**Kick-off: mounted subsoiler for medium tractors**

Farms with tractors of 65 to 85 kW have a hard pan under their wheel tracks. They need a rigid subsoiler, carried on the rear three-point hitch, that cracks the pan without turning the topsoil. We plan 300 a year.

**Work**
- Depth up to 700 mm, with only the shanks and their tools in the ground.
- One loosened line behind each rear wheel (wheel centres 1.5 m apart), and no two neighbouring lines more than 900 mm apart.
- Allow 8 kN steady draught per shank. The smallest tractor gives about 45 kW at the drawbar and must hold 6 km/h.
- Stubble must pass without clogging.
- Depth resettable over at least 200 mm, in steps of 50 mm at most.

**Strength**
- No yielding at 1.5 times the steady draught on every shank, at any depth setting.
- Buried stones are common. A shank must hold at least 16 kN at its tip and give way by 45 kN, at any depth. A stone must not bend the machine, and the driver must get going again in the field with hand tools.

**Hitch: ISO 730 category 2**
- Lower balls 45 mm wide, 825 mm between their inner faces; pins 27.79 to 28 mm in implement holes of 28.7 to 29.03 mm.
- Top pin holes 25.7 to 25.91 mm; yoke at least 52 mm inside and at most 86 mm outside; mast height at least 510 mm.

**Handling**
- Mass at most 450 kg, width at most 2.0 m.
- Unhitched, it stands without props at every depth setting, leaning no more than 10 degrees.
- Worn soil tools can be changed in the field.

It lives outdoors, in wet, abrasive soil. Processes and suppliers are open.

The designer's answer:

## How many lines 45 kW can pull

Two lines must follow the wheels, and the 900 mm limit asks for at least one between them. Three shanks pull 24 kN, which takes 24 × 6/3.6 = 40 kW at 6 km/h. I set them 762 mm apart, so the outer two stand 1,524 mm apart.

| Choice | Option | Verdict |
|---|---|---|
| Lines | two | 1.5 m between them: too wide |
| | **three** | 40 kW |
| | four | 32 kN needs 53 kW: too much |
| Beam | straight | all shanks break soil abreast |
| | **swept 13.5° each side** | centre shank leads by 762 × tan 13.5° = 183 mm, which opens a path for stubble |
| Stones | rigid shank | nothing caps the load on frame and mast |
| | spring release | 193 kN of spring force per shank at the arm used here |
| | **shear bolt** | small, and replaced with spanners |
| Mast | S355 flats | yield under steady draught |
| | **450 HB plate** | holds within the yoke's width |

## What the tip does to the hitch

At the deepest setting the tips lie 940 mm below the lower pins, and the upper top-link hole 740 mm above them. The top link pushes 24 × 940/740 = 30.5 kN, which I round up to 31 kN, and each lower pin carries (31 + 24)/2 = 27.5 kN.

If one shank meets a stone there, it reaches 29.5 kN while the others pull 8 kN each. The top link then takes 45.5 × 940/740 = 58 kN. An outer shank also yaws the machine: at the top setting one lower pin can see about 80 kN. That bends the hitch pin with about 1.1 kN m, or 520 MPa, and a shear bolt a fifth stronger makes it up to 620 MPa. C45 may yield there; quenched and tempered 42CrMo4, at about 750 MPa yield, does not.

## A bolt that lets go, and a sleeve that lets the shank out

Each shank stands in a sleeve that is open behind. It turns on an M20 pivot bolt and is held by a plain-shank M16 bolt of class 8.8, 176 mm away. Two shear planes hold 2 × 201 mm² × 480 MPa = 193 kN, or 34 kN m about the pivot.

- A level push on the tip releases at 34/0.904 = 38 kN at the top setting and 34/1.154 = 29.5 kN at the deepest.
- Soil also presses the point down, by about 0.9 of the draught. Release then falls to 26 kN at the top and 22 kN at the deepest.

The upper rear bolt rests in notches open at the top, so it lifts out as the shank swings back. The sleeve's front plate ends below the pivot, which lets the shank's head tip forward over it. The pivot bolt carries up to about 180 kN at release; class 10.9 in double shear holds 377 kN.

The same bolts set the depth. Rows of holes 42 mm apart give seven settings over 252 mm. The shank hangs on the notched bolt while the other two are fitted.

## Shank and shoe

The shank is 135 × 32 mm. A level push at release bends it with 29.5 kN × 988 mm = 29 kN m at the shear bolt. With two holes out of the section (70,000 mm³) that is about 415 MPa, and some 440 MPa with the soil's down-force, so S355 would yield. 450 HB plate, at about 1,200 MPa yield, does not, and it resists wear. A bevelled ridge in one piece with it parts the soil.

Two S355 cheeks clamp the shank's foot and carry a replaceable 80 mm wide point at 27°.

## A box beam with three slots in it

An outer shank twists its wing with about 29.5 × 1.066 = 31 kN m. A closed box, 310 mm deep and 100 mm high, carries this at about 60 MPa shear in its 10 mm rear wall. The sleeves cut the decks from behind, leaving as little as 46 mm in front of a slot. Hence 12 mm decks, 15 mm front walls, and a tie across the apex ahead of the centre slot.

## A mast squeezed by the yoke

The yoke's limits leave (86 − 52)/2 = 17 mm per bar. I use 16 mm, giving 53 mm inside and 85 mm outside. The bars must spread from there to the hitch plates, so mast bars and braces are cranked, and the cranks bend them. A brace sees about 480 MPa at rated draught and 900 MPa at a 58 kN release. Thicker S355 does not fit; hard plate does.

## Pieces and processes at 300 a year

This volume suits cut plate, stock sections and a welding jig, not forging or stamping dies.

| Pieces | Material | Process | What it asks of the shape |
|---|---|---|---|
| Walls, end plates, cross member, stand tubes | S355 | saw, bevel or drill, weld, paint | stock sections, straight cuts, vented hollows |
| Decks, tie, hitch plates, lugs, sleeve plates, arms, feet, caps | S355 | laser, weld, paint | few thicknesses; hitch and sleeve pin holes drilled after welding, the hitch's also reamed |
| Mast bars, braces | 450 HB plate | laser, cold bend, drill, paint | inner radius 64 mm, long flat ends |
| Shanks | 450 HB plate | plasma, drill, grind, paint | no welds |
| Shoe cheeks, seats | S355 | laser, weld, drill, paint | 1 mm gap, drawn shut by bolts |
| Points | 42CrMo4 | saw, drill, bevel, harden, paint | flush screw heads, 1.5 mm land |
| Neck spacer | 42CrMo4 | saw from tube, paint | bare ends |
| Hitch pins | 42CrMo4 | turn from quenched and tempered bar, cross-drill, zinc plate | tapered lead |
| Stand pins | C45 | turn, cross-drill, zinc plate | tapered lead |

Bolts, screws, washers, lock nuts and linch pins are bought.

## Closing the box, then hanging the tools

1. Weld the sleeves round a gauge block and drill them.
2. In the jig, join bottom deck, front walls, tie and top deck. Slide the sleeves in from behind.
3. Add cross member, rear and corner walls, end plates, hitch plates, lugs and stand sockets. Drill and ream the hitch pin holes. Paint.
4. Fit stands and hitch pins, then mast bars, braces and spacer, with a gauge pin in the top holes.
5. Fit the shanks with notched bolt, pivot bolt and shear bolt, in that order; then the shoes.

## Check against the memo

The model that follows still lacks one change called for under the trade-offs, more section at three weak places, and must have it before release.

| Target | Verdict |
|---|---|
| 700 mm deep, only tools in the ground | Met: at the deepest setting the raised stand feet clear the surface by 1,016 − 210 − 700 = 106 mm |
| Line positions | Met: 762 mm apart, outer lines 12 mm from the wheel centres |
| 6 km/h on 45 kW | Met on the given draught: 40 kW |
| Pan cracked, stubble flow, topsoil left in place | To be tested |
| Depth setting | Met: 252 mm in 42 mm steps |
| No yield at 1.5 × draught | To be tested: estimates reach about 305 MPa in the frame, apart from weld toes and roots |
| Release 16 to 45 kN | To be tested: 22 to 38 kN by calculation at the bolt class's least strength, 800 MPa; a bolt a fifth stronger would just pass 45 kN at the top setting, so the shear bolts must be ordered with their strength capped at 950 MPa, just under 800 × 45/37.6 = 957 MPa |
| Stone bends nothing | **Missed**: three weak places may just yield and need more section before the test: see below |
| Back to work with hand tools | Met: one M16 bolt and nut |
| Category 2 hitch | Met: 27.9 mm pins in 29 mm holes, 825 mm span, 25.8 mm top holes, yoke 53/85 mm, mast height 685 to 740 mm; provided that the 29 mm holes are reamed to H7, as a drill may pass 29.03 mm, and the neck spacer is sawn to suit the measured bars, as four bars 0.25 mm too thick already bring the yoke to 86 mm |
| Mass, width | Met: 387 kg, 1.77 m |
| Stands at every setting | Met, with a reserve: leans 5° at all seven, from atan(76/831) at the top to atan(74/860) at the deepest, by the feet's height above the points and their distance behind them; for the legs' strength see below |
| Tools changed in the field | Met, with a reserve: worn socket screws in the points may have to be cut off, but two hexagon bolts free the whole shoe |
| Wet, abrasive soil | To be tested: paint, zinc and drain holes are drawn, but the tools' wear life and the rusting of bolts and sleeves aren't known |

Trade-offs, and what must change before release:

- The stand legs have a pin hole for each depth row, and the driver pins them at the same row as the shanks. Legs 210 mm shorter, with holes for the top two rows only, would save 1.4 kg, but the machine would lean 11 to 25° at the four deeper settings. The longer free leg's strength against a sideways knock has to be worked out.
- In the worst release, the lower end of an inner hitch plate's weld, one corner of the cross member and the shoe cheeks' edges may just yield. A first machine must be proof-loaded. Before that, these three places need more section, to be worked out at the release loads of a shear bolt a fifth above its class's least strength, and paid for in mass.
- There is only one pair of lower-link holes. A second pair 86 mm higher, used with the lower top-link hole, would shorten the mast's lever and could raise the top link to 45.5 × 1,026/599 = 78 kN at release. The one pair gives 685 to 740 mm of mast height, and at most 45.5 × 940/685 = 62 kN at release, or (1.2 × 29.5 + 16) × 940/685 = 71 kN with a bolt a fifth stronger. Until tested, stony ground means the upper top-link hole.
- A tripping tip dips about 100 mm before it rises. The load this puts on frame and hitch in hard ground must be worked out before release.

design.py (build123d, millimetres) builds the pieces and their assembly, and ends with product, the parts list, where each made piece names the folder of its shop programs. Its other words: bodies: what moves as one, the first standing still; joins: how the copies of a body hold; joints: a tree, each at 0 in the pose drawn; stops: copies that meet at the end of a range; order: each copy with the way it comes from, and how far; show: about six seconds of the product at work; digs: goes into the ground; yearly: how many are made in a year; spec: the ratings, loads, sizes and flows of such a product.

FILE: design.py
"""Three-shank subsoiler for a category 2 three-point hitch. The tractor stands toward -y."""
import math

from build123d import *


# Frame: a welded box of two wings that sweep back from an apex, whose lower front corner is the frame's origin
SWEEP, WING_L, BOX_W, BOX_H = 13.5, 900, 310, 100
END_MITRE, END_L = 8.5, 313
FRONT_T, WALL_T, DECK_T = 15, 10, 12
TIE_Y = 68  # the back of a tie inside the apex, which carries the wings past the centre slot
TAB_X, TAB_L = 80, 60  # the tie's tabs are welded in slots of the top deck and ground flush
WELD_BEVEL, FRONT_BEVEL = 6, 10  # 45 degrees, for the seams along the decks; those of the front walls carry the hitch and fuse through
WINDOW_PLAY, WINDOW_FIT = 1, 0.1  # sleeves and lugs in the decks: all play, and the gap where the jig pushes them home
SLOT_R = 12  # corners of the decks' slots
DRAIN_D, DRAIN_X, VENT_D = 12, 600, 6
CROSS_W, CROSS_R = 70, 8
CROSS_WALL, SOCKET_WALL, LEG_WALL = 5, 5, 3.2  # tube walls
PLATE_T, SIDE_T = 15, 12  # heavy and light plate

# Lower hitch, ISO 730 category 2
LOWER_SPAN, BALL_W, LOWER_HOLE, HITCH_PIN_D, LINCH_HOLE = 825, 45, 29, 27.9, 12
CLEVIS_GAP = 67
OUTER_X = LOWER_SPAN / 2 + BALL_W  # the balls bear on the outer plates
INNER_X = OUTER_X - CLEVIS_GAP - PLATE_T
HITCH_FRONT, HITCH_TAIL, HITCH_TOP, HITCH_BOTTOM, HITCH_SOLE = -218, 150, 140, -115, 115
HITCH_Y, HITCH_Z = -160, -76
CORNER_R = 8
RELIEF_R = 3  # clears the box's edge
HITCH_PIN_L, HITCH_HEAD_D, HITCH_HEAD_H, HITCH_PIN_END, HITCH_LEAD = 140, 38, 12, 19, 4
LINCH_TURN = 30

# Mast and braces; lengths run along a bar from its foot bolt; yoke and top holes to ISO 730 category 2
YOKE_W, BAR_T = 85, 16  # 1 mm inside the standard's limits of 86 outside and 52 inside
TOP_HOLE = 25.8  # a 1 1/64 inch drill
MAST_W, MAST_LEAN, MAST_FOOT = 75, 10, (-132, 103)
MAST_ENDS, MAST_BENDS, MAST_CAPS = (-MAST_W / 2, 610), (78, 360), (0, 20)
NECK_AT, TOP_HOLES_AT = 428, (514, 570)
BEND_R = 4 * BAR_T  # the least that hard plate takes cold
LUG_X, LUG_Y, LUG_W, LUG_H, LUG_HOLE_Z = 370, 345, 80, 85, 50
LUG_T, LUG_ROOT = 25, BOX_H + 8  # a lug runs through both decks to bear its brace's side thrust
BRACE_W, BRACE_FLAT = 60, 85  # the flat ends span the press brake's die
SPACER_D, SPACER_WALL = 50, 14
MAST_CRANK = INNER_X - YOKE_W / 2
BRACE_CRANK = LUG_X - YOKE_W / 2 + BAR_T
SPACER_L = YOKE_W - 4 * BAR_T

# Shanks and sleeves; u runs rearward across a shank and v up along it, from the middle of its sleeve
SHANK_X, RAKE = 762, 6.5
SHANK_W, SHANK_T, SHANK_TOP = 135, 32, 370
TAPER_V, TAPER = -350, 10
SOLE_ANGLE, TOE_R = 20, 30
ROW_PITCH, ROWS_ABOVE, ROWS_BELOW = 42, 6, 4
SHIN_H, SHIN_L, SHIN_LAND = 16, 518, 2  # the leading edge stands out from the shank, bevelled at 45 degrees from both sides
SHIN_ROOT_R, SHIN_END_R = 8, 6
SHIN_DROP, SHANK_UP = 12, 9  # under the sleeve at the top setting, and the lift until its root meets the sleeve
SLEEVE_H, SLEEVE_FRONT, SLEEVE_BACK = 236, -72, 85
SLEEVE_GAP, SLEEVE_END_U = SHANK_T + 2, -SHANK_W / 2 - 2  # room for rolled plate, plasma-cut edges and paint
SLEEVE_GRIP = SLEEVE_GAP + 2 * PLATE_T
TAIL_L, TAIL_H = 178, BOX_H + 20  # a sleeve is open behind, and its sides run on to line a slot through the box

# Stone release: the shear bolt is cut, the shank swings back about the pivot bolt, and the sleeve bolt lifts out of its notches.
# A plain M16 of class 8.8 holds 34 kN m: a level push on the tip of 38 kN at the top setting, and of 29 kN at the deepest.
PIVOT, REST = (-39, 84), (39, 94)
SHEAR = (REST[0], REST[1] - ROWS_BELOW * ROW_PITCH)
SLEEVE_END_TOP = 60  # the front plate ends under the pivot, so that the shank's head can tip forward over it
NOTCH_SWEEP = 30

# Shoes; a runs rearward up the slope of the point and b square to it, from the toe bolt
TOE_AT, POINT_ANGLE = (-36, -714), 27
HEEL_AT, SEAT_B = (74, -7), 50
CHEEK = ((160, SEAT_B), (90, -56), (-215, 12), (-265, 42), (-265, SEAT_B))
SHOE_GAP = SHANK_T + 1  # as welded: the bolts draw the cheeks onto the shank
SHOE_GRIP = SHOE_GAP + 2 * SIDE_T
SEAT_A, SEAT_L, SEAT_T = -155, 170, 8
POINT_TIP, POINT_L, POINT_W, POINT_BEVEL, POINT_LAND = -368, 360, 80, 22, 1.5
SCREWS_A = (-213, -156)
SCREW_L, SCREW_HEAD, KEY_AF, KEY_DEPTH = 40, 26.9, 8, 4.5

# Stands
STAND_X, ARM_L = 830, 110  # a tripped shank passes inside the raised foot
SOCKET_D, SOCKET_H, SOCKET_Z = 60.3, 65, 55
LEG_D, LEG_UP, LEG_DOWN, LEG_LIFT = 48.3, 290, 737, 480
LEG_HOLES = (*[row * ROW_PITCH for row in range(ROWS_ABOVE + 1)], -LEG_LIFT)  # one to park the machine at each depth, and one for work
FOOT_D, FOOT_T, FOOT_HOLE = 80, 8, 10
CAP_D, CAP_T = 45, 3  # closes a leg's top
STAND_HOLE, STAND_PIN_D, STAND_PIN_L, STAND_HEAD_D, STAND_HEAD_H, STAND_PIN_END, STAND_LEAD = 12.5, 12, 78, 22, 8, 8, 2
STAND_LINCH_HOLE = 5  # for a small linch pin
PIN_CHAMFER = 1.5
CENTRE_DEPTH = 3  # centre hole in a pin's tip

# Linch pins to DIN 11023, by diameter: length, head's diameter, head's height, ring's diameter, ring's wire
LINCH = {11: (45, 15, 11, 51, 4), 4.5: (42, 8.5, 8, 45, 2)}
HITCH_LINCH, STAND_LINCH = LINCH
LINCH_PLAY = 0.5

# Bolts by thread: pitch, across flats, head height, nut's hexagon, nut's height, washer's diameter, washer's thickness
BOLT = {12: (1.75, 18, 7.5, 10.4, 14.9, 24, 2.5), 16: (2, 24, 10, 14.1, 19.1, 30, 3), 20: (2.5, 30, 12.5, 16.9, 22.8, 37, 3)}
HOLE, CLOSE_HOLE = {12: 13, 16: 17, 20: 21}, {16: 16.5, 20: 20.5}


def sin(angle):
    return math.sin(math.radians(angle))


def cos(angle):
    return math.cos(math.radians(angle))


def tan(angle):
    return math.tan(math.radians(angle))


NECK = Vector(MAST_FOOT) + Vector(0, NECK_AT).rotate(Axis.Z, MAST_LEAN)
BRACE_FOOT = Vector(LUG_Y, BOX_H + LUG_HOLE_Z)
BRACE_L = (NECK - BRACE_FOOT).length
BRACE_ENDS, BRACE_BENDS = (-BRACE_W / 2, BRACE_L + BRACE_W / 2), (BRACE_FLAT, BRACE_L - BRACE_FLAT)
BRACE_CAPS, BRACE_HOLES = (BRACE_W / 2, BRACE_W / 2), [(0, HOLE[20]), (BRACE_L, HOLE[20])]
MAST_HOLES = [(0, HOLE[20]), (NECK_AT, HOLE[20]), *[(at, TOP_HOLE) for at in TOP_HOLES_AT]]
COLUMNS = ((PIVOT, CLOSE_HOLE[20]), (REST, CLOSE_HOLE[16]))
SLEEVE_HOLES = [(PIVOT, CLOSE_HOLE[20]), *[((u, v - ROWS_BELOW * ROW_PITCH), d) for (u, v), d in COLUMNS]]
SHOE_HOLES = [((0, 0), CLOSE_HOLE[20]), (HEEL_AT, CLOSE_HOLE[16])]
SHANK_HOLES = [((u, v + row * ROW_PITCH), d) for (u, v), d in COLUMNS for row in range(-ROWS_BELOW, ROWS_ABOVE + 1)]
SHANK_HOLES += [(tuple(Vector(TOE_AT) + Vector(at).rotate(Axis.Z, POINT_ANGLE + RAKE))[:2], d) for at, d in SHOE_HOLES]
SHIN_TOP = -SLEEVE_H / 2 - SHIN_DROP
BASE = (Align.CENTER, Align.CENTER, Align.MIN)
HANGING = (Align.CENTER, Align.CENTER, Align.MAX)


def mid_y(x):
    """The middle of the box, fore and aft, at x."""
    return BOX_W / 2 / cos(SWEEP) + abs(x) * tan(SWEEP)


def wing_strip(front, rear, start=0, end=None):
    """Corners of a strip along a wing, from x = start to x = end, or to the end plate."""
    inner = [(start / cos(SWEEP) + w * tan(SWEEP), w) for w in (front, rear)]
    outer = [(end / cos(SWEEP) + w * tan(SWEEP) if end else WING_L + w * tan(END_MITRE), w) for w in (front, rear)]
    return [inner[0], *outer, inner[1]]


def wall(corners, inner_face, bevel=WELD_BEVEL):
    with BuildPart() as part:
        with BuildSketch():
            Polygon(*corners, align=None)
        extrude(amount=BOX_H / 2, both=True)
        chamfer(part.edges().filter_by(Axis.X).group_by(Axis.Y)[inner_face], bevel)
    return part.part


FRONT_WALL = wing_strip(0, FRONT_T)
REAR_WALL = wing_strip(BOX_W - WALL_T, BOX_W, SLEEVE_GRIP / 2, SHANK_X - SLEEVE_GRIP / 2)
CORNER_WALL = wing_strip(BOX_W - WALL_T, BOX_W, SHANK_X + SLEEVE_GRIP / 2)


def make_front_wall():
    return wall(FRONT_WALL, -1, FRONT_BEVEL)


def make_rear_wall():
    return wall(REAR_WALL, 0)


def make_corner_wall():
    return wall(CORNER_WALL, 0)


def make_end_plate():
    with BuildPart() as part:
        Box(WALL_T, END_L, BOX_H, align=(Align.MIN, Align.MIN, Align.CENTER))
        chamfer(part.edges().filter_by(Axis.Y).group_by(Axis.X)[0], WELD_BEVEL)
    return part.part


def make_apex_tie():
    with BuildPart() as part:
        with BuildSketch():
            Rectangle(2 * (TIE_Y - PLATE_T - FRONT_T / cos(SWEEP)) / tan(SWEEP), BOX_H - 2 * DECK_T)
            with Locations([(x, BOX_H / 2 - DECK_T / 2) for x in (-TAB_X, TAB_X)]):
                Rectangle(TAB_L, DECK_T)
        extrude(amount=PLATE_T)
    return part.part


def deck(z, drains=(), tabs=()):
    front = (SLEEVE_END_U - PLATE_T) / cos(RAKE) + (z - BOX_H / 2) * tan(RAKE) - WINDOW_FIT
    home = WINDOW_PLAY / 2 - WINDOW_FIT  # a sleeve lies against its slot's left and front edges, a lug against left and rear
    with BuildPart() as part:
        with BuildSketch():
            Polygon(*wing_strip(FRONT_T, BOX_W - WALL_T), align=None, rotation=SWEEP)
            mirror(about=Plane.YZ)
            with Locations([(x + home, mid_y(x) + front) for x in (-SHANK_X, 0, SHANK_X)]):  # plain slots pass the sleeves' beads
                RectangleRounded(SLEEVE_GRIP + WINDOW_PLAY, BOX_W, SLOT_R, align=(Align.CENTER, Align.MIN), mode=Mode.SUBTRACT)
            with Locations([(side * (LUG_X + LUG_T / 2) + home, LUG_Y - home) for side in (-1, 1)]):
                Rectangle(LUG_T + WINDOW_PLAY, LUG_W + WINDOW_PLAY, mode=Mode.SUBTRACT)
            for x in drains:
                with Locations((x, mid_y(x))):
                    Circle(DRAIN_D / 2, mode=Mode.SUBTRACT)
            for x in tabs:
                with Locations((x, TIE_Y - PLATE_T / 2)):
                    Rectangle(TAB_L + WINDOW_PLAY, PLATE_T + WINDOW_PLAY, mode=Mode.SUBTRACT)
        extrude(amount=DECK_T)
    return part.part


def make_top_deck():
    return deck(BOX_H - DECK_T, tabs=(-TAB_X, TAB_X))


def make_bottom_deck():
    return deck(0, drains=(-DRAIN_X, DRAIN_X))


def make_cross_member():
    with BuildPart() as part:
        with BuildSketch(Plane.YZ):
            RectangleRounded(CROSS_W, CROSS_W, CROSS_R)
            RectangleRounded(CROSS_W - 2 * CROSS_WALL, CROSS_W - 2 * CROSS_WALL, CROSS_R - CROSS_WALL, mode=Mode.SUBTRACT)
        extrude(amount=INNER_X, both=True)
        Cylinder(VENT_D / 2, CROSS_W, align=HANGING, mode=Mode.SUBTRACT)
    return part.part


def hitch_plate(x, bolts=()):
    notch = x * tan(SWEEP)
    with BuildPart() as part:
        with BuildSketch() as outline:
            Polygon((HITCH_FRONT, HITCH_BOTTOM), (HITCH_FRONT + HITCH_SOLE, HITCH_BOTTOM), (notch, 0), (notch, BOX_H),
                    (HITCH_TAIL, BOX_H), (HITCH_TAIL, HITCH_TOP), (HITCH_FRONT, HITCH_TOP), align=None)
            fillet([v for v in outline.vertices() if v.X < 0], CORNER_R)
            with Locations((notch, BOX_H)):
                Circle(RELIEF_R, mode=Mode.SUBTRACT)
            with Locations((HITCH_Y, HITCH_Z)):
                Circle(LOWER_HOLE / 2, mode=Mode.SUBTRACT)
            for at in bolts:
                with Locations(at):
                    Circle(HOLE[20] / 2, mode=Mode.SUBTRACT)
        extrude(amount=PLATE_T)
    return part.part


def make_inner_hitch_plate():
    return hitch_plate(INNER_X, bolts=[MAST_FOOT])


def make_outer_hitch_plate():
    return hitch_plate(OUTER_X)


def make_brace_lug():
    with BuildPart() as part:
        with BuildSketch():
            with Locations((0, LUG_H - LUG_W / 2)):
                Rectangle(LUG_W, LUG_H - LUG_W / 2 + LUG_ROOT, align=(Align.CENTER, Align.MAX))
                Circle(LUG_W / 2)
            with Locations((0, LUG_HOLE_Z)):
                Circle(HOLE[20] / 2, mode=Mode.SUBTRACT)
        extrude(amount=LUG_T)
    return part.part


def make_sleeve_side():
    arm = Vector(REST) - Vector(PIVOT)
    with BuildPart() as part:
        with BuildSketch() as outline:
            with Locations((SLEEVE_FRONT, 0)):
                Rectangle(SLEEVE_BACK - SLEEVE_FRONT, SLEEVE_H, align=(Align.MIN, Align.CENTER))
            Rectangle(TAIL_L, TAIL_H, rotation=RAKE, align=(Align.MIN, Align.CENTER))
            fillet(outline.vertices().filter_by_position(Axis.X, SLEEVE_BACK - 1, SLEEVE_BACK + 1), CORNER_R)
            with BuildLine(mode=Mode.PRIVATE) as notch:
                CenterArc(PIVOT, arm.length, math.degrees(math.atan2(arm.Y, arm.X)), NOTCH_SWEEP)
            SlotArc(notch.edge(), HOLE[16], mode=Mode.SUBTRACT)
        extrude(amount=PLATE_T)
        for at, d in SLEEVE_HOLES:
            with Locations(at):
                Hole(d / 2)
    return part.part


def make_sleeve_end():
    with BuildPart() as part:
        with Locations((0, SLEEVE_END_TOP)):
            Box(SLEEVE_GAP, SLEEVE_END_TOP + SLEEVE_H / 2, PLATE_T, align=(Align.CENTER, Align.MAX, Align.MIN))
    return part.part


def make_stand_arm():
    with BuildPart() as part:
        Box(ARM_L, SOCKET_H, PLATE_T, align=BASE)
    return part.part


def tube(d, thick, bottom, top, cross_holes=()):
    with BuildPart() as part:
        with BuildSketch(Plane.XY.offset(bottom)):
            Circle(d / 2)
            Circle(d / 2 - thick, mode=Mode.SUBTRACT)
        extrude(amount=top - bottom)
        for z in cross_holes:
            with Locations(Plane.YZ * Pos(0, z)):
                Hole(STAND_HOLE / 2, depth=d)
    return part.part


def make_stand_socket():
    return tube(SOCKET_D, SOCKET_WALL, -SOCKET_H / 2, SOCKET_H / 2, [0])


def make_stand_leg():
    return tube(LEG_D, LEG_WALL, -LEG_DOWN, LEG_UP, LEG_HOLES)


def make_stand_foot():
    with BuildPart() as part:
        Cylinder(FOOT_D / 2, FOOT_T, align=BASE)
        Hole(FOOT_HOLE / 2)
    return part.part


def make_stand_cap():
    with BuildPart() as part:
        Cylinder(CAP_D / 2, CAP_T, align=BASE)
    return part.part


def make_neck_spacer():
    return tube(SPACER_D, SPACER_WALL, -SPACER_L / 2, SPACER_L / 2)


def bar_plan(ends, width, caps):
    """A flat bar whose ends are arcs of the given heights."""
    foot, head, y = ends[0] + caps[0], ends[1] - caps[1], width / 2
    with BuildSketch() as plan:
        with BuildLine():
            Line((foot, -y), (head, -y))
            ThreePointArc((head, -y), (ends[1], 0), (head, y))
            Line((head, y), (foot, y))
            if caps[0]:
                ThreePointArc((foot, y), (ends[0], 0), (foot, -y))
            else:
                Line((foot, y), (foot, -y))
        make_face()
    return plan.sketch


def cranked_bar(ends, bends, crank, width, thick, caps, holes):
    """Two opposite bends set the head off from the foot by crank."""
    (foot, head), (low, high) = ends, bends
    lead = thick / 2 * math.tan(math.atan2(crank, high - low) / 2)
    inside = [(low - lead, thick), (high + lead, crank)]
    outside = [(low + lead, 0), (high - lead, crank + thick)]
    with BuildPart() as part:
        with BuildSketch(Plane.XZ) as edge:
            Polygon((foot, 0), outside[0], inside[1], (head, crank), (head, crank + thick), outside[1], inside[0], (foot, thick), align=None)
            for corners, radius in ((inside, BEND_R), (outside, BEND_R + thick)):
                fillet([edge.vertices().sort_by_distance(corner)[0] for corner in corners], radius)
        extrude(amount=width, both=True)
        extrude(bar_plan(ends, width, caps), amount=crank + thick, dir=(0, 0, 1), mode=Mode.INTERSECT)
        for at, d in holes:
            with Locations((at, 0)):
                Hole(d / 2)
    return part.part


def make_mast_bar():
    return cranked_bar(MAST_ENDS, MAST_BENDS, MAST_CRANK, MAST_W, BAR_T, MAST_CAPS, MAST_HOLES)


def make_brace():
    return cranked_bar(BRACE_ENDS, BRACE_BENDS, BRACE_CRANK, BRACE_W, BAR_T, BRACE_CAPS, BRACE_HOLES)


def shank_outline():
    half = SHANK_W / 2
    sole = [(u, TOE_AT[1] - (TOE_AT[0] + half) / cos(SOLE_ANGLE) + (u - TOE_AT[0]) * tan(SOLE_ANGLE)) for u in (-half, half - TAPER)]
    with BuildSketch() as outline:
        Polygon(*sole, (half, TAPER_V), (half, SHANK_TOP), (-half, SHANK_TOP), align=None)
        fillet(outline.vertices().sort_by(Axis.Y)[-2:], CORNER_R)
        fillet(outline.vertices().sort_by(Axis.Y)[0], TOE_R)
        with Locations((-half, SHIN_TOP)):
            Rectangle(SHIN_H, SHIN_L, align=Align.MAX)
        for u, radius in ((-half, SHIN_ROOT_R), (-half - SHIN_H, SHIN_END_R)):
            fillet([outline.vertices().sort_by_distance((u, v))[0] for v in (SHIN_TOP, SHIN_TOP - SHIN_L)], radius)
    return outline.sketch


def make_shank():
    ridge, bevel = -SHANK_W / 2 - SHIN_H, (SHANK_T - SHIN_LAND) / 2
    with BuildPart() as part:
        extrude(shank_outline(), amount=SHANK_T)
        with BuildSketch(Plane.XZ):
            for face, inward in ((0, 1), (SHANK_T, -1)):
                Polygon((ridge, face), (ridge + bevel, face), (ridge, face + inward * bevel), align=None)
        extrude(amount=SHIN_L - SHIN_TOP + SHIN_DROP, mode=Mode.SUBTRACT)
        for at, d in SHANK_HOLES:
            with Locations(at):
                Hole(d / 2)
    return part.part


def make_shoe_cheek():
    with BuildPart() as part:
        with BuildSketch() as outline:
            Polygon(*CHEEK, align=None)
            fillet(outline.vertices().sort_by(Axis.Y)[:2], CORNER_R)
        extrude(amount=SIDE_T)
        for at, d in SHOE_HOLES:
            with Locations(at):
                Hole(d / 2)
    return part.part


def make_shoe_seat():
    with BuildPart() as part:
        with Locations((0, SEAT_A)):
            Box(SHOE_GAP, SEAT_L, SEAT_T, align=BASE)
        with Locations([(0, a) for a in SCREWS_A]):
            Hole(HOLE[12] / 2)
    return part.part


def make_point():
    edge, back = PLATE_T - POINT_LAND, POINT_TIP + POINT_L
    with BuildPart() as part:
        with BuildSketch(Plane.YZ):  # bevelled underneath, with 5 degrees of relief in work
            Polygon((POINT_TIP, edge), (POINT_TIP + edge / tan(POINT_BEVEL), 0), (back, 0), (back, PLATE_T), (POINT_TIP, PLATE_T), align=None)
        extrude(amount=POINT_W / 2, both=True)
        with Locations([(0, a, PLATE_T) for a in SCREWS_A]):
            CounterSinkHole(HOLE[12] / 2, SCREW_HEAD / 2, counter_sink_angle=90)
    return part.part


def headed_pin(d, length, head_d, head_h, lead, hole, end):
    with BuildPart() as part:
        Cylinder(head_d / 2, head_h, align=BASE)
        chamfer(part.edges().sort_by(Axis.Z)[-1], PIN_CHAMFER)
        Cylinder(d / 2, length, align=HANGING)
        with Locations((0, 0, lead - length)):
            Cylinder(d / 2, lead, align=HANGING, mode=Mode.SUBTRACT)
            Cone(d / 2 - lead / 2, d / 2, lead, align=HANGING)
        with Locations((0, 0, -length)):
            Cone(CENTRE_DEPTH * tan(30), 0, CENTRE_DEPTH, align=BASE, mode=Mode.SUBTRACT)
        with Locations(Plane.YZ * Pos(0, end - length)):
            Hole(hole / 2, depth=d)
    return part.part


def make_hitch_pin():
    return headed_pin(HITCH_PIN_D, HITCH_PIN_L, HITCH_HEAD_D, HITCH_HEAD_H, HITCH_LEAD, LINCH_HOLE, HITCH_PIN_END)


def make_stand_pin():
    return headed_pin(STAND_PIN_D, STAND_PIN_L, STAND_HEAD_D, STAND_HEAD_H, STAND_LEAD, STAND_LINCH_HOLE, STAND_PIN_END)

def hexagon(flats, height):
    with BuildPart() as part:
        Cylinder(flats / 2 / cos(30), height, align=BASE)
        chamfer(part.edges().sort_by(Axis.Z)[-1], flats / 14)
        with BuildSketch():
            RegularPolygon(flats / 2, 6, major_radius=False)
        extrude(amount=height, mode=Mode.INTERSECT)
    return part.part


def make_bolt(d, length):
    _, flats, head, *_ = BOLT[d]
    with BuildPart() as part:
        add(hexagon(flats, head))
        Cylinder(d / 2, length, align=HANGING)
        chamfer(part.edges().sort_by(Axis.Z)[0], 0.6)
    return part.part


def make_lock_nut(d):
    _, flats, _, body, height, *_ = BOLT[d]
    with BuildPart() as part:
        add(hexagon(flats, body))
        with Locations((0, 0, body)):
            Cone(0.47 * flats, 0.4 * flats, height - body, align=BASE)
        Hole(d / 2)
    return part.part


def make_washer(d):
    *_, outside, thick = BOLT[d]
    return tube(outside, (outside - HOLE[d]) / 2, 0, thick)

def make_point_screw(d=12):
    with BuildPart() as part:
        Cone(d / 2, SCREW_HEAD / 2, (SCREW_HEAD - d) / 2, align=HANGING)
        Cylinder(d / 2, SCREW_L, align=HANGING)
        with BuildSketch():
            RegularPolygon(KEY_AF / 2, 6, major_radius=False)
        extrude(amount=-KEY_DEPTH, mode=Mode.SUBTRACT)
    return part.part


def make_linch_pin(d):
    length, head, tall, _, wire = LINCH[d]
    with BuildPart() as part:
        Cylinder(head / 2, tall, align=BASE)
        fillet(part.edges().sort_by(Axis.Z)[-1], head / 4)
        Cylinder(d / 2, length, align=HANGING)
        chamfer(part.edges().sort_by(Axis.Z)[0], 0.6 * d, d / 4)
        with Locations(Plane.YZ * Pos(0, tall / 2)):
            Hole(wire / 2 + 0.15, depth=head)
    return part.part


def make_linch_ring(d):
    _, head, tall, ring, wire = LINCH[d]
    r, out = (ring - wire) / 2, (head + wire) / 2
    drop = math.sqrt(r * r - out * out) + r
    lean = math.asin((d + wire + 0.1) / 2 / drop)  # closed, the ring rests on the pin's side
    with BuildPart() as part:
        with BuildLine(Plane.XZ) as path:
            Line((0.5, 0), (out, 0))
            ThreePointArc((out, 0), (0, -drop), (-out, 0))
            Line((-out, 0), (-0.5, 0))
            fillet([v for v in path.vertices() if abs(v.X) > 1], 1.5 * wire)
        with BuildSketch(Plane.YZ.offset(0.5)):
            Circle(wire / 2)
        sweep(path=path.wires()[0])
    return Pos(0, 0, tall / 2) * Rot(math.degrees(lean), 0, 0) * part.part


# Places. Lists of two run left, right; lists of three left, centre, right.
SIDES = (-1, 1)
SLEEVE_HEADS, SHOE_HEADS = (-1, -1, 1), (-1, 1, 1)  # the side on which each shank's bolt heads lie


def upright(x, y=0, z=0, facing=1):
    """A piece's z across the machine, its x rearward."""
    return Plane((x, y, z), x_dir=(0, 1, 0), z_dir=(facing, 0, 0)).location


def sleeve_at(x):
    return Pos(x, mid_y(x), BOX_H / 2) * Rot(-RAKE, 0, 0)


def bar_at(side, x, foot, head):
    """A cranked bar with its foot against the plate at x, and its head toward the centre."""
    return Plane((side * x, *tuple(foot)[:2]), x_dir=(0, *tuple(head - foot)[:2]), z_dir=(-side, 0, 0)).location


def pinned(place, side, turn, pin_d, reach, linch):
    """A headed pin and its linch pin, which lies against the face at place; reach runs from the head to the cross hole."""
    pin = place * upright(side * (reach - LINCH[linch][1] / 2 - LINCH_PLAY), facing=side) * Rot(0, 0, side * (90 - turn))
    return pin, pin * Plane((pin_d / 2, 0, -reach), x_dir=(0, -1, 0), z_dir=(1, 0, 0)).location


def spot(place, *at):
    return tuple((place * Pos(*at)).position)


def way(place, *along):
    return tuple(Vector(spot(place, *along)) - place.position)


SHOE = Pos(0, *TOE_AT) * Rot(POINT_ANGLE + RAKE, 0, 0)
STAND = Vector(STAND_X, BOX_W / cos(SWEEP) + (STAND_X + PLATE_T / 2) * tan(SWEEP) + ARM_L + SOCKET_D / 2)
# Parked, the machine leans back on its outer points and on the rims of its feet
TIP = Vector(spot(sleeve_at(SHANK_X) * SHOE, 0, POINT_TIP, SEAT_B + PLATE_T - POINT_LAND))
PARK_ANGLE = math.degrees(math.atan2(SOCKET_Z - LEG_DOWN - FOOT_T - TIP.Z, STAND.Y + FOOT_D / 2 - TIP.Y))
FRAME = Rot(-PARK_ANGLE, 0, 0) * Pos(0, -TIP.Y, -TIP.Z)

wings = [FRAME * Pos(0, 0, BOX_H / 2) * Rot(0, flip, 0) * Rot(0, 0, SWEEP) for flip in (180, 0)]
sleeves = [FRAME * sleeve_at(x) for x in (-SHANK_X, 0, SHANK_X)]
shoes = [sleeve * SHOE for sleeve in sleeves]
stands = [FRAME * Pos(side * STAND.X, STAND.Y, SOCKET_Z) for side in SIDES]
stand_pins, stand_linches = zip(*[pinned(stand * Pos(-side * SOCKET_D / 2, 0), side, 0, STAND_PIN_D, STAND_PIN_L - STAND_PIN_END, STAND_LINCH)
                                  for side, stand in zip(SIDES, stands)])
hitch_pins, hitch_linches = zip(*[pinned(FRAME * Pos(side * INNER_X, HITCH_Y, HITCH_Z), side, LINCH_TURN, HITCH_PIN_D, HITCH_PIN_L - HITCH_PIN_END, HITCH_LINCH)
                                  for side in SIDES])
screws = [shoe * Pos(0, a, SEAT_B + PLATE_T) for shoe in shoes for a in SCREWS_A]


def heads(places, sides, grip, at):
    return [place * upright(side * grip / 2, *at, side) for place, side in zip(places, sides)]


# Bolts: thread, length, grip, the places of their heads. Those through a sleeve work as pins, with their lock nuts only snug.
BOLTS = {
    "Pivot bolt": (20, 110, SLEEVE_GRIP, heads(sleeves, SLEEVE_HEADS, SLEEVE_GRIP, PIVOT)),
    "Sleeve bolt": (16, 100, SLEEVE_GRIP, heads(sleeves, SLEEVE_HEADS, SLEEVE_GRIP, REST)),
    "Shear bolt": (16, 100, SLEEVE_GRIP, heads(sleeves, SLEEVE_HEADS, SLEEVE_GRIP, SHEAR)),
    "Toe bolt": (20, 100, SHOE_GRIP, heads(shoes, SHOE_HEADS, SHOE_GRIP, (0, 0))),
    "Heel bolt": (16, 90, SHOE_GRIP, heads(shoes, SHOE_HEADS, SHOE_GRIP, HEEL_AT)),
    "Foot bolt": (20, 65, BAR_T + PLATE_T, [FRAME * upright(side * (INNER_X - BAR_T), *MAST_FOOT, -side) for side in SIDES]),
    "Lug bolt": (20, 75, LUG_T + BAR_T, [FRAME * upright(side * (LUG_X + LUG_T), BRACE_FOOT.X, BRACE_FOOT.Y, side) for side in SIDES]),
    "Neck bolt": (20, 120, YOKE_W, [FRAME * upright(YOKE_W / 2, NECK.X, NECK.Y)]),
}
washers, stacks = {16: [], 20: []}, {}
for name, (d, length, grip, places) in BOLTS.items():
    for n, head in enumerate(places, 1):
        washers[d].append(head * Pos(0, 0, -grip) * Rot(180, 0, 0))
        stacks[f"{name}-{n}"] = (d, length, grip, head, f"Washer M{d}-{len(washers[d])}", f"Lock nut M{d}-{len(washers[d])}")
nuts = {d: [washer * Pos(0, 0, BOLT[d][-1]) for washer in washers[d]] for d in washers}
nuts[12] = [screw * Pos(0, 0, -PLATE_T - SEAT_T) * Rot(180, 0, 90) for screw in screws]


def copies(piece, places):
    return [place * piece for place in places]


def bolts(name):
    d, length, _, places = BOLTS[name]
    return copies(make_bolt(d, length), places)


if __name__ == "__main__":
    assembly = Compound(children=[
        FRAME * make_bottom_deck(),  # Bottom deck-1
        FRAME * Pos(0, 0, BOX_H - DECK_T) * make_top_deck(),  # Top deck-1
        *copies(make_front_wall(), wings),  # Front wall
        *copies(make_rear_wall(), wings),  # Rear wall
        *copies(make_corner_wall(), wings),  # Corner wall
        FRAME * Pos(0, TIE_Y, BOX_H / 2) * Rot(90, 0, 0) * make_apex_tie(),  # Apex tie-1
        *copies(make_end_plate(), [wing * Pos(WING_L, 0) * Rot(0, 0, -END_MITRE) for wing in wings]),  # End plate
        FRAME * Pos(0, -CROSS_W / 2, BOX_H - CROSS_W / 2) * make_cross_member(),  # Cross member-1
        *copies(make_inner_hitch_plate(), [FRAME * upright(x) for x in (-INNER_X - PLATE_T, INNER_X)]),  # Inner hitch plate
        *copies(make_outer_hitch_plate(), [FRAME * upright(x) for x in (-OUTER_X - PLATE_T, OUTER_X)]),  # Outer hitch plate
        *copies(make_brace_lug(), [FRAME * upright(x, LUG_Y, BOX_H) for x in (-LUG_X - LUG_T, LUG_X)]),  # Brace lug
        *copies(make_sleeve_side(), [s * upright(x) for s in sleeves for x in (-SLEEVE_GRIP / 2, SLEEVE_GAP / 2)]),  # Sleeve side
        *copies(make_sleeve_end(), [s * Pos(0, SLEEVE_END_U) * Rot(90, 0, 0) for s in sleeves]),  # Sleeve end
        *copies(make_stand_arm(), [s * upright(-PLATE_T / 2, -(SOCKET_D + ARM_L) / 2) for s in stands]),  # Stand arm
        *copies(make_stand_socket(), stands),  # Stand socket
        *copies(make_stand_leg(), stands),  # Stand leg
        *copies(make_stand_foot(), [s * Pos(0, 0, -LEG_DOWN - FOOT_T) for s in stands]),  # Stand foot
        *copies(make_stand_cap(), [s * Pos(0, 0, LEG_UP) for s in stands]),  # Stand cap
        *copies(make_stand_pin(), stand_pins),  # Stand pin
        *copies(make_linch_pin(STAND_LINCH), stand_linches),  # Stand linch pin
        *copies(make_linch_ring(STAND_LINCH), stand_linches),  # Stand linch ring
        *copies(make_mast_bar(), [FRAME * bar_at(side, INNER_X, Vector(MAST_FOOT), NECK) for side in SIDES]),  # Mast bar
        *copies(make_brace(), [FRAME * bar_at(side, LUG_X, BRACE_FOOT, NECK) for side in SIDES]),  # Brace
        FRAME * upright(0, NECK.X, NECK.Y) * make_neck_spacer(),  # Neck spacer-1
        *copies(make_shank(), [s * upright(-SHANK_T / 2) for s in sleeves]),  # Shank
        *copies(make_shoe_cheek(), [s * upright(x) for s in shoes for x in (-SHOE_GRIP / 2, SHOE_GAP / 2)]),  # Shoe cheek
        *copies(make_shoe_seat(), [s * Pos(0, 0, SEAT_B - SEAT_T) for s in shoes]),  # Shoe seat
        *copies(make_point(), [s * Pos(0, 0, SEAT_B) for s in shoes]),  # Point
        *copies(make_point_screw(), screws),  # Point screw
        *copies(make_hitch_pin(), hitch_pins),  # Hitch pin
        *copies(make_linch_pin(HITCH_LINCH), hitch_linches),  # Hitch linch pin
        *copies(make_linch_ring(HITCH_LINCH), hitch_linches),  # Hitch linch ring
        *bolts("Pivot bolt"),  # Pivot bolt
        *bolts("Sleeve bolt"),  # Sleeve bolt
        *bolts("Shear bolt"),  # Shear bolt
        *bolts("Toe bolt"),  # Toe bolt
        *bolts("Heel bolt"),  # Heel bolt
        *bolts("Foot bolt"),  # Foot bolt
        *bolts("Lug bolt"),  # Lug bolt
        *bolts("Neck bolt"),  # Neck bolt
        *copies(make_washer(16), washers[16]),  # Washer M16
        *copies(make_washer(20), washers[20]),  # Washer M20
        *copies(make_lock_nut(12), nuts[12]),  # Lock nut M12
        *copies(make_lock_nut(16), nuts[16]),  # Lock nut M16
        *copies(make_lock_nut(20), nuts[20]),  # Lock nut M20
    ])


GREY, BLACK, YELLOW = "#6c6d70 paint", "black paint", "yellow zinc"
S355, C45, ALLOY, WEAR = "structural steel S355", "steel C45", "alloy steel 42CrMo4", "wear steel 450 HB"
LARGE_LINCH, SMALL_LINCH = "linch pin 11 x 45, shaft up to 32, DIN 11023", "linch pin 4.5 x 42, shaft up to 25, DIN 11023"


def made(material, finish, *names):
    return {name: {"folder": name.lower().replace(" ", "_"), "material": material, "finish": finish} for name in names}


def threaded(name, finish, male, d, start, end):
    return {"bought": name, "material": "steel", "finish": finish, "threads": [{"male": male, "d": d, "pitch": BOLT[d][0], "from": [0, 0, start], "to": [0, 0, end]}]}


def plain_bolt(name, grade, finish="zinc steel"):
    """Its thread ends short of the faces between the plates, so that it bears and shears on its plain shank."""
    d, length, *_ = BOLTS[name]
    return {name: threaded(f"hexagon bolt ISO 4014 M{d} x {length}, class {grade}", finish, True, d, 2 * d + 6 - length, -length)}


pieces = {
    **made(S355, GREY, "Bottom deck", "Top deck", "Front wall", "Rear wall", "Corner wall", "Apex tie", "End plate", "Cross member",
           "Inner hitch plate", "Outer hitch plate", "Brace lug", "Sleeve side", "Sleeve end",
           "Stand arm", "Stand socket", "Stand leg", "Stand foot", "Stand cap"),
    **made(WEAR, GREY, "Shank", "Mast bar", "Brace"),  # plate as sold, with no weld and no furnace: a shear bolt goes before any of them yields
    **made(ALLOY, GREY, "Neck spacer"),
    **made(S355, BLACK, "Shoe cheek", "Shoe seat"),
    **made(ALLOY, BLACK, "Point"),
    **made(ALLOY, YELLOW, "Hitch pin"),  # from quenched and tempered bar
    **made(C45, YELLOW, "Stand pin"),
    "Point screw": {"bought": f"ISO10642 M12x{SCREW_L}", "finish": "blackened steel"},
    **plain_bolt("Shear bolt", 8.8, "blackened steel"), **plain_bolt("Sleeve bolt", 8.8),
    **plain_bolt("Pivot bolt", 10.9), **plain_bolt("Toe bolt", 10.9), **plain_bolt("Heel bolt", 10.9), **plain_bolt("Neck bolt", 10.9),
    **{name: {"bought": "ISO4017 M{}x{}".format(*BOLTS[name]), "finish": "zinc steel"} for name in ("Foot bolt", "Lug bolt")},
    **{f"Washer M{d}": {"bought": f"ISO7089 M{d}", "finish": "zinc steel"} for d in washers},
    **{f"Lock nut M{d}": threaded(f"nylon-insert lock nut ISO 7040 M{d}, class 10", "zinc steel", False, d, 0, BOLT[d][3]) for d in nuts},
    "Hitch linch pin": {"bought": LARGE_LINCH, "material": "mild steel", "finish": YELLOW, "grams": 44},
    "Hitch linch ring": {"bought": LARGE_LINCH, "material": "spring steel", "finish": YELLOW, "grams": 15},
    "Stand linch pin": {"bought": SMALL_LINCH, "material": "mild steel", "finish": YELLOW, "grams": 8},
    "Stand linch ring": {"bought": SMALL_LINCH, "material": "spring steel", "finish": YELLOW, "grams": 3},
}

bodies, joints, stops, welds, order = {"frame": []}, [], [], [], []
DEPTH, SHANK_OUT = ROWS_ABOVE * ROW_PITCH, SHANK_TOP + SLEEVE_H / 2  # down to the last row of holes, and right out
LEG_RANGE = (-LEG_UP - CAP_T - SOCKET_H / 2, LEG_DOWN - SOCKET_H / 2)  # from right out, up to the foot
TRIP = (0, 81)  # until the shank's head lies on the sleeve's front plate
RING_OPEN, LINCH_OUT, NUT_OFF = 170, 60, 40
DRAUGHT = 8000  # newtons on each point


def put(names, place, along=(0, 0, 1), travel=150):
    return {"put": names.split(", "), "from": way(place, *along), "travel": travel}


def group(name, first, *steps):
    return {"group": name, "steps": [{"put": [first]}, *steps]}


def joint(name, kind, on, names, place, axis, reach, **more):
    """Adds a body and its joint; gives the joint at the far end of its range."""
    bodies[name] = names.split(", ")
    joints.append({"name": name, "type": kind, "on": on, "moves": name, "at": spot(place, 0, 0, 0), "axis": way(place, *axis), "range": reach, **more})
    return {name: reach[1]}


def stop(name, at, *between):
    stops.append({"joint": name, "at": at, "between": between})


def fit_bolts(*names):
    """Steps that fit bolts, each with its washer and nut."""
    steps = []
    for bolt in names:
        _, length, grip, head, *parts = stacks[bolt]
        steps += [put(bolt, head), *[put(part, head, (0, 0, -1), length - grip + 5) for part in parts]]
    return steps


def drawn_bolt(name, on, bolt):
    """A bolt that the driver takes out, with its nut, and with its washer unless that stays on the body it lies in."""
    d, length, _, head, washer, nut = stacks[bolt]
    pitch = BOLT[d][0]
    off = joint(f"{name} nut", "screw", f"{name} bolt", nut if washer in bodies[on] else f"{nut}, {washer}", head, (0, 0, -1),
                (0, round(360 * (length + NUT_OFF) / pitch)), pitch=pitch, comes_out=True)
    return off | joint(f"{name} bolt", "slide", on, bolt, head, (0, 0, 1), (0, length), comes_out=True, after=off)


def drawn_pin(name, kind, n, pin, length, end, grip, linch, d):
    """A headed pin that floats between its head and its linch pin: the ring is swung open, the linch pin pulled, and the pin drawn."""
    pivot, ring, keeper = linch * Pos(0, 0, LINCH[d][2] / 2), f"{kind} linch ring-{n}", f"{kind} linch pin-{n}"
    swing = {"at": spot(pivot, 0, 0, 0), "axis": way(pivot, 1, 0, 0), "angle": RING_OPEN}
    order.extend([put(f"{kind} pin-{n}", pin), put(keeper, linch, travel=LINCH_OUT), put(ring, linch, travel=LINCH_OUT) | {"turn": swing}])
    free = joint(f"{name} ring", "hinge", f"{name} linch", ring, pivot, (1, 0, 0), (0, RING_OPEN), holds_by=[ring, keeper])
    # The linch pin sits in the headed pin and moves with it, and its shut ring keeps it there; only once opened is it in the hand
    free = free | joint(f"{name} linch", "slide", "frame", keeper, linch, (0, 0, 1), (0, LINCH_OUT), comes_out=True, after=free, holds_by="hand")
    pushed_home = grip + end + LINCH[d][1] / 2 + LINCH_PLAY - length
    return free | joint(f"{name} pin", "slide", "frame", f"{kind} pin-{n}", pin, (0, 0, 1), (pushed_home, length), comes_out=True, after=free)


# The frame is MIG welded in a jig. The front walls are joined from both sides; the top deck lies on the tie and on spacer blocks,
# which are drawn out at the back once it is tacked; the sleeves, welded round a gauge block, slide into their slots before the rear walls go on.
DECKS = ("Bottom deck-1", "Top deck-1")
order += [{"put": ["Bottom deck-1"]}, *[put(f"Front wall-{n}", FRAME, (0, -1, 0)) for n in (1, 2)],
          put("Apex tie-1", FRAME), put("Top deck-1", FRAME)]
welds += [("Front wall-1", "Front wall-2"), *[("Apex tie-1", plate) for plate in ("Front wall-1", "Front wall-2", *DECKS)]]
for n, sleeve in enumerate(sleeves, 1):
    a, b = 2 * n - 1, 2 * n
    order += [group(f"sleeve {n}", f"Sleeve side-{a}", put(f"Sleeve end-{n}", sleeve, (1, 0, 0)), put(f"Sleeve side-{b}", sleeve, (1, 0, 0))),
              put(f"@sleeve {n}", FRAME, (0, 1, 0), 300)]
    # The front plate stands proud of the sides, and a 12 mm fillet fills each step from end to end
    welds += [(f"Sleeve side-{i}", f"Sleeve end-{n}") for i in (a, b)]
    # A sleeve is welded to both decks all round: 12 mm fillets round its front, back to the front holes, and 8 mm from there, clear of the nuts.
    welds += [(plate, level) for plate in (f"Sleeve side-{a}", f"Sleeve end-{n}") for level in DECKS]
welds += [(wall, f"Sleeve side-{i}") for i, wall in enumerate(("Corner wall-1", "Rear wall-1", "Rear wall-1", "Rear wall-2", "Rear wall-2", "Corner wall-2"), 1)]
order += [put("Cross member-1", FRAME, (0, -1, 0))]
for n, wing in enumerate(wings, 1):
    order += [put(f"Rear wall-{n}, Corner wall-{n}", FRAME, (0, 1, 0)), put(f"End plate-{n}", wing, (1, 0, 0)),
              *[put(f"{name} hitch plate-{n}", FRAME, (0, -1, 0), 400) for name in ("Inner", "Outer")],
              put(f"Brace lug-{n}", FRAME), *[put(f"Stand {name}-{n}", FRAME, (0, 1, 0)) for name in ("arm", "socket")]]
    welds += [(f"{name}-{n}", level) for name in ("Front wall", "Rear wall", "Corner wall", "End plate", "Brace lug") for level in DECKS]
    # A hitch plate has a 12 mm fillet on both sides, which also fills the wedge between its square edge and the swept wall; no bead is drawn
    welds += [(f"{name}-{n}", "Top deck-1") for name in ("Inner hitch plate", "Outer hitch plate")]
    welds += [(f"{name}-{n}", f"Front wall-{n}") for name in ("End plate", "Inner hitch plate", "Outer hitch plate")]
    welds += [(f"{name}-{n}", f"Corner wall-{n}") for name in ("End plate", "Stand arm")]
    welds += [(f"{name}-{n}", "Cross member-1") for name in ("Inner hitch plate", "Front wall")]
    welds += [(f"Stand socket-{n}", f"Stand arm-{n}")]

# Stands and lower hitch pins
raised = {}
for n, (side, stand) in enumerate(zip(("left", "right"), stands), 1):
    welds += [(f"Stand {end}-{n}", f"Stand leg-{n}") for end in ("foot", "cap")]
    order += [group(f"{side} stand", f"Stand leg-{n}", put(f"Stand foot-{n}", stand, (0, 0, -1)), put(f"Stand cap-{n}", stand)),
              put(f"@{side} stand", stand, (0, 0, -1), 350)]
    unpinned = drawn_pin(f"{side} stand", "Stand", n, stand_pins[n - 1], STAND_PIN_L, STAND_PIN_END, SOCKET_D, stand_linches[n - 1], STAND_LINCH)
    joint(f"{side} stand", "slide", "frame", f"Stand leg-{n}, Stand foot-{n}, Stand cap-{n}", stand, (0, 0, 1), LEG_RANGE,
          after=unpinned, comes_out=True, holds_by=[f"Stand pin-{n}", f"Stand leg-{n}"])
    raised |= unpinned | {f"{side} stand": LEG_LIFT}
    stop(f"{side} stand", LEG_RANGE[1], f"Stand foot-{n}", f"Stand socket-{n}")
    drawn_pin(f"{side} hitch", "Hitch", n, hitch_pins[n - 1], HITCH_PIN_L, HITCH_PIN_END, CLEVIS_GAP + 2 * PLATE_T, hitch_linches[n - 1], HITCH_LINCH)

# Mast: a gauge pin stands in the top holes while the bolts are tightened, the neck bolt to 550 N m
for n in (1, 2):
    order += [put(f"Mast bar-{n}", FRAME), *fit_bolts(f"Foot bolt-{n}")]
for n in (1, 2):
    order += [put(f"Brace-{n}", FRAME, (0, 1, 1), 300), *fit_bolts(f"Lug bolt-{n}")]
order += [put("Neck spacer-1", FRAME, (0, -1, 0)), *fit_bolts("Neck bolt-1")]

# Shanks: each swings about its pivot bolt, and is set by rows of holes; the sleeve bolt goes in first, and the shank hangs on it meanwhile
for n, (side, sleeve, shoe) in enumerate(zip(("left", "centre", "right"), sleeves, shoes), 1):
    a, b = 2 * n - 1, 2 * n
    sheared = drawn_bolt(f"{side} shear", "frame", f"Shear bolt-{n}")
    joint(f"{side} trip", "hinge", "frame", stacks[f"Sleeve bolt-{n}"][-2], sleeve * Pos(0, *PIVOT), (1, 0, 0), TRIP,
          after=raised | sheared, holds_by=[f"Shear bolt-{n}", f"Shank-{n}"])
    stop(f"{side} trip", TRIP[0], f"Sleeve bolt-{n}", f"Sleeve side-{a}")
    stop(f"{side} trip", TRIP[1], f"Shank-{n}", f"Sleeve end-{n}")
    unbolted = sheared | drawn_bolt(f"{side} pivot", "frame", f"Pivot bolt-{n}") | drawn_bolt(f"{side} rest", f"{side} trip", f"Sleeve bolt-{n}")
    point_screws, point_nuts = f"Point screw-{a}, Point screw-{b}", f"Lock nut M12-{a}, Lock nut M12-{b}"
    shoe_bolts = (f"Toe bolt-{n}", f"Heel bolt-{n}")
    parts = [f"Shank-{n}, Shoe cheek-{a}, Shoe cheek-{b}, Shoe seat-{n}, Point-{n}", point_screws, point_nuts, *shoe_bolts]
    joint(f"{side} shank", "slide", f"{side} trip", ", ".join(parts + [part for bolt in shoe_bolts for part in stacks[bolt][-2:]]), sleeve, (0, 0, -1),
          (-SHANK_UP, SHANK_OUT), after=unbolted, comes_out=True, holds_by=[f"Pivot bolt-{n}", f"Shank-{n}"])
    stop(f"{side} shank", -SHANK_UP, f"Shank-{n}", f"Sleeve end-{n}")
    welds += [(f"Shoe cheek-{i}", f"Shoe seat-{n}") for i in (a, b)]
    order += [put(f"Shank-{n}", sleeve, (0, 1, 0), 300), *fit_bolts(f"Sleeve bolt-{n}", f"Pivot bolt-{n}", f"Shear bolt-{n}"),
              group(f"{side} shoe", f"Shoe cheek-{a}", put(f"Shoe seat-{n}", shoe, (1, 0, 0)), put(f"Shoe cheek-{b}", shoe, (1, 0, 0)),
                    put(f"Point-{n}", shoe), put(point_screws, shoe), put(point_nuts, shoe, (0, 0, -1))),
              put(f"@{side} shoe", shoe, (0, -1, 0), 300), *fit_bolts(*shoe_bolts)]


def scene(seconds, values):
    """Moves all joints whose names end in a key to its value; None is the far end of their range."""
    return {"move": {j["name"]: j["range"][1] if to is None else to for end, to in values.items() for j in joints if j["name"].endswith(end)}, "seconds": seconds}


NUT_TURN = 360 * NUT_OFF / BOLT[16][0]
# At the deepest setting the top link pushes the mast back, and the lower links pull against that and the draught
TOP = Vector(MAST_FOOT) + Vector(0, TOP_HOLES_AT[1]).rotate(Axis.Z, MAST_LEAN)

TOP_LINK = round(len(shoes) * DRAUGHT * (HITCH_Z - TIP.Z + DEPTH) / (TOP.Y - HITCH_Z), -3)
loads = [(f"Point-{n}", DRAUGHT, spot(shoe, 0, POINT_TIP, SEAT_B + PLATE_T)) for n, shoe in enumerate(shoes, 1)]
for n, side in enumerate(SIDES, 1):
    loads += [(f"Mast bar-{n}", TOP_LINK / 2, spot(FRAME, side * (YOKE_W - BAR_T) / 2, TOP.X, TOP.Y)),
              (f"Hitch pin-{n}", -(TOP_LINK + len(shoes) * DRAUGHT) / 2, spot(FRAME, side * (LOWER_SPAN + BALL_W) / 2, HITCH_Y, HITCH_Z))]

product = {
    "name": "Three-shank subsoiler",
    "yearly": 300,
    "pieces": pieces,
    "bodies": bodies,
    "joins": [[*pair, "weld"] for pair in welds],
    "joints": joints,
    "stops": stops,
    "order": order,
    "digs": [copy for name in bodies if name.endswith("shank") for copy in bodies[name]],
    "show": [scene(0.3, {"stand ring": None}), scene(0.3, {"stand linch": None, "nut": NUT_TURN}), scene(0.5, {"stand pin": None, "nut": None, "bolt": None}),
             scene(1, {"stand": LEG_LIFT}), scene(1.2, {"shank": DEPTH}),
             scene(0.5, {"stand pin": 0, "nut": NUT_TURN, "bolt": 0}), scene(0.3, {"stand linch": 0, "nut": 0}), scene(0.3, {"stand ring": 0}),
             scene(0.2, {"left shear nut": NUT_TURN}), scene(0.3, {"left shear nut": None, "left shear bolt": None}), scene(1.5, {"left trip": None})],
    "spec": {"size": [1770, None, 1448], "grams": 387000,
             "loads": [{"on": on, "newtons": abs(force), "way": way(FRAME, 0, math.copysign(1, force), 0), "at": at} for on, force, at in loads]},
}
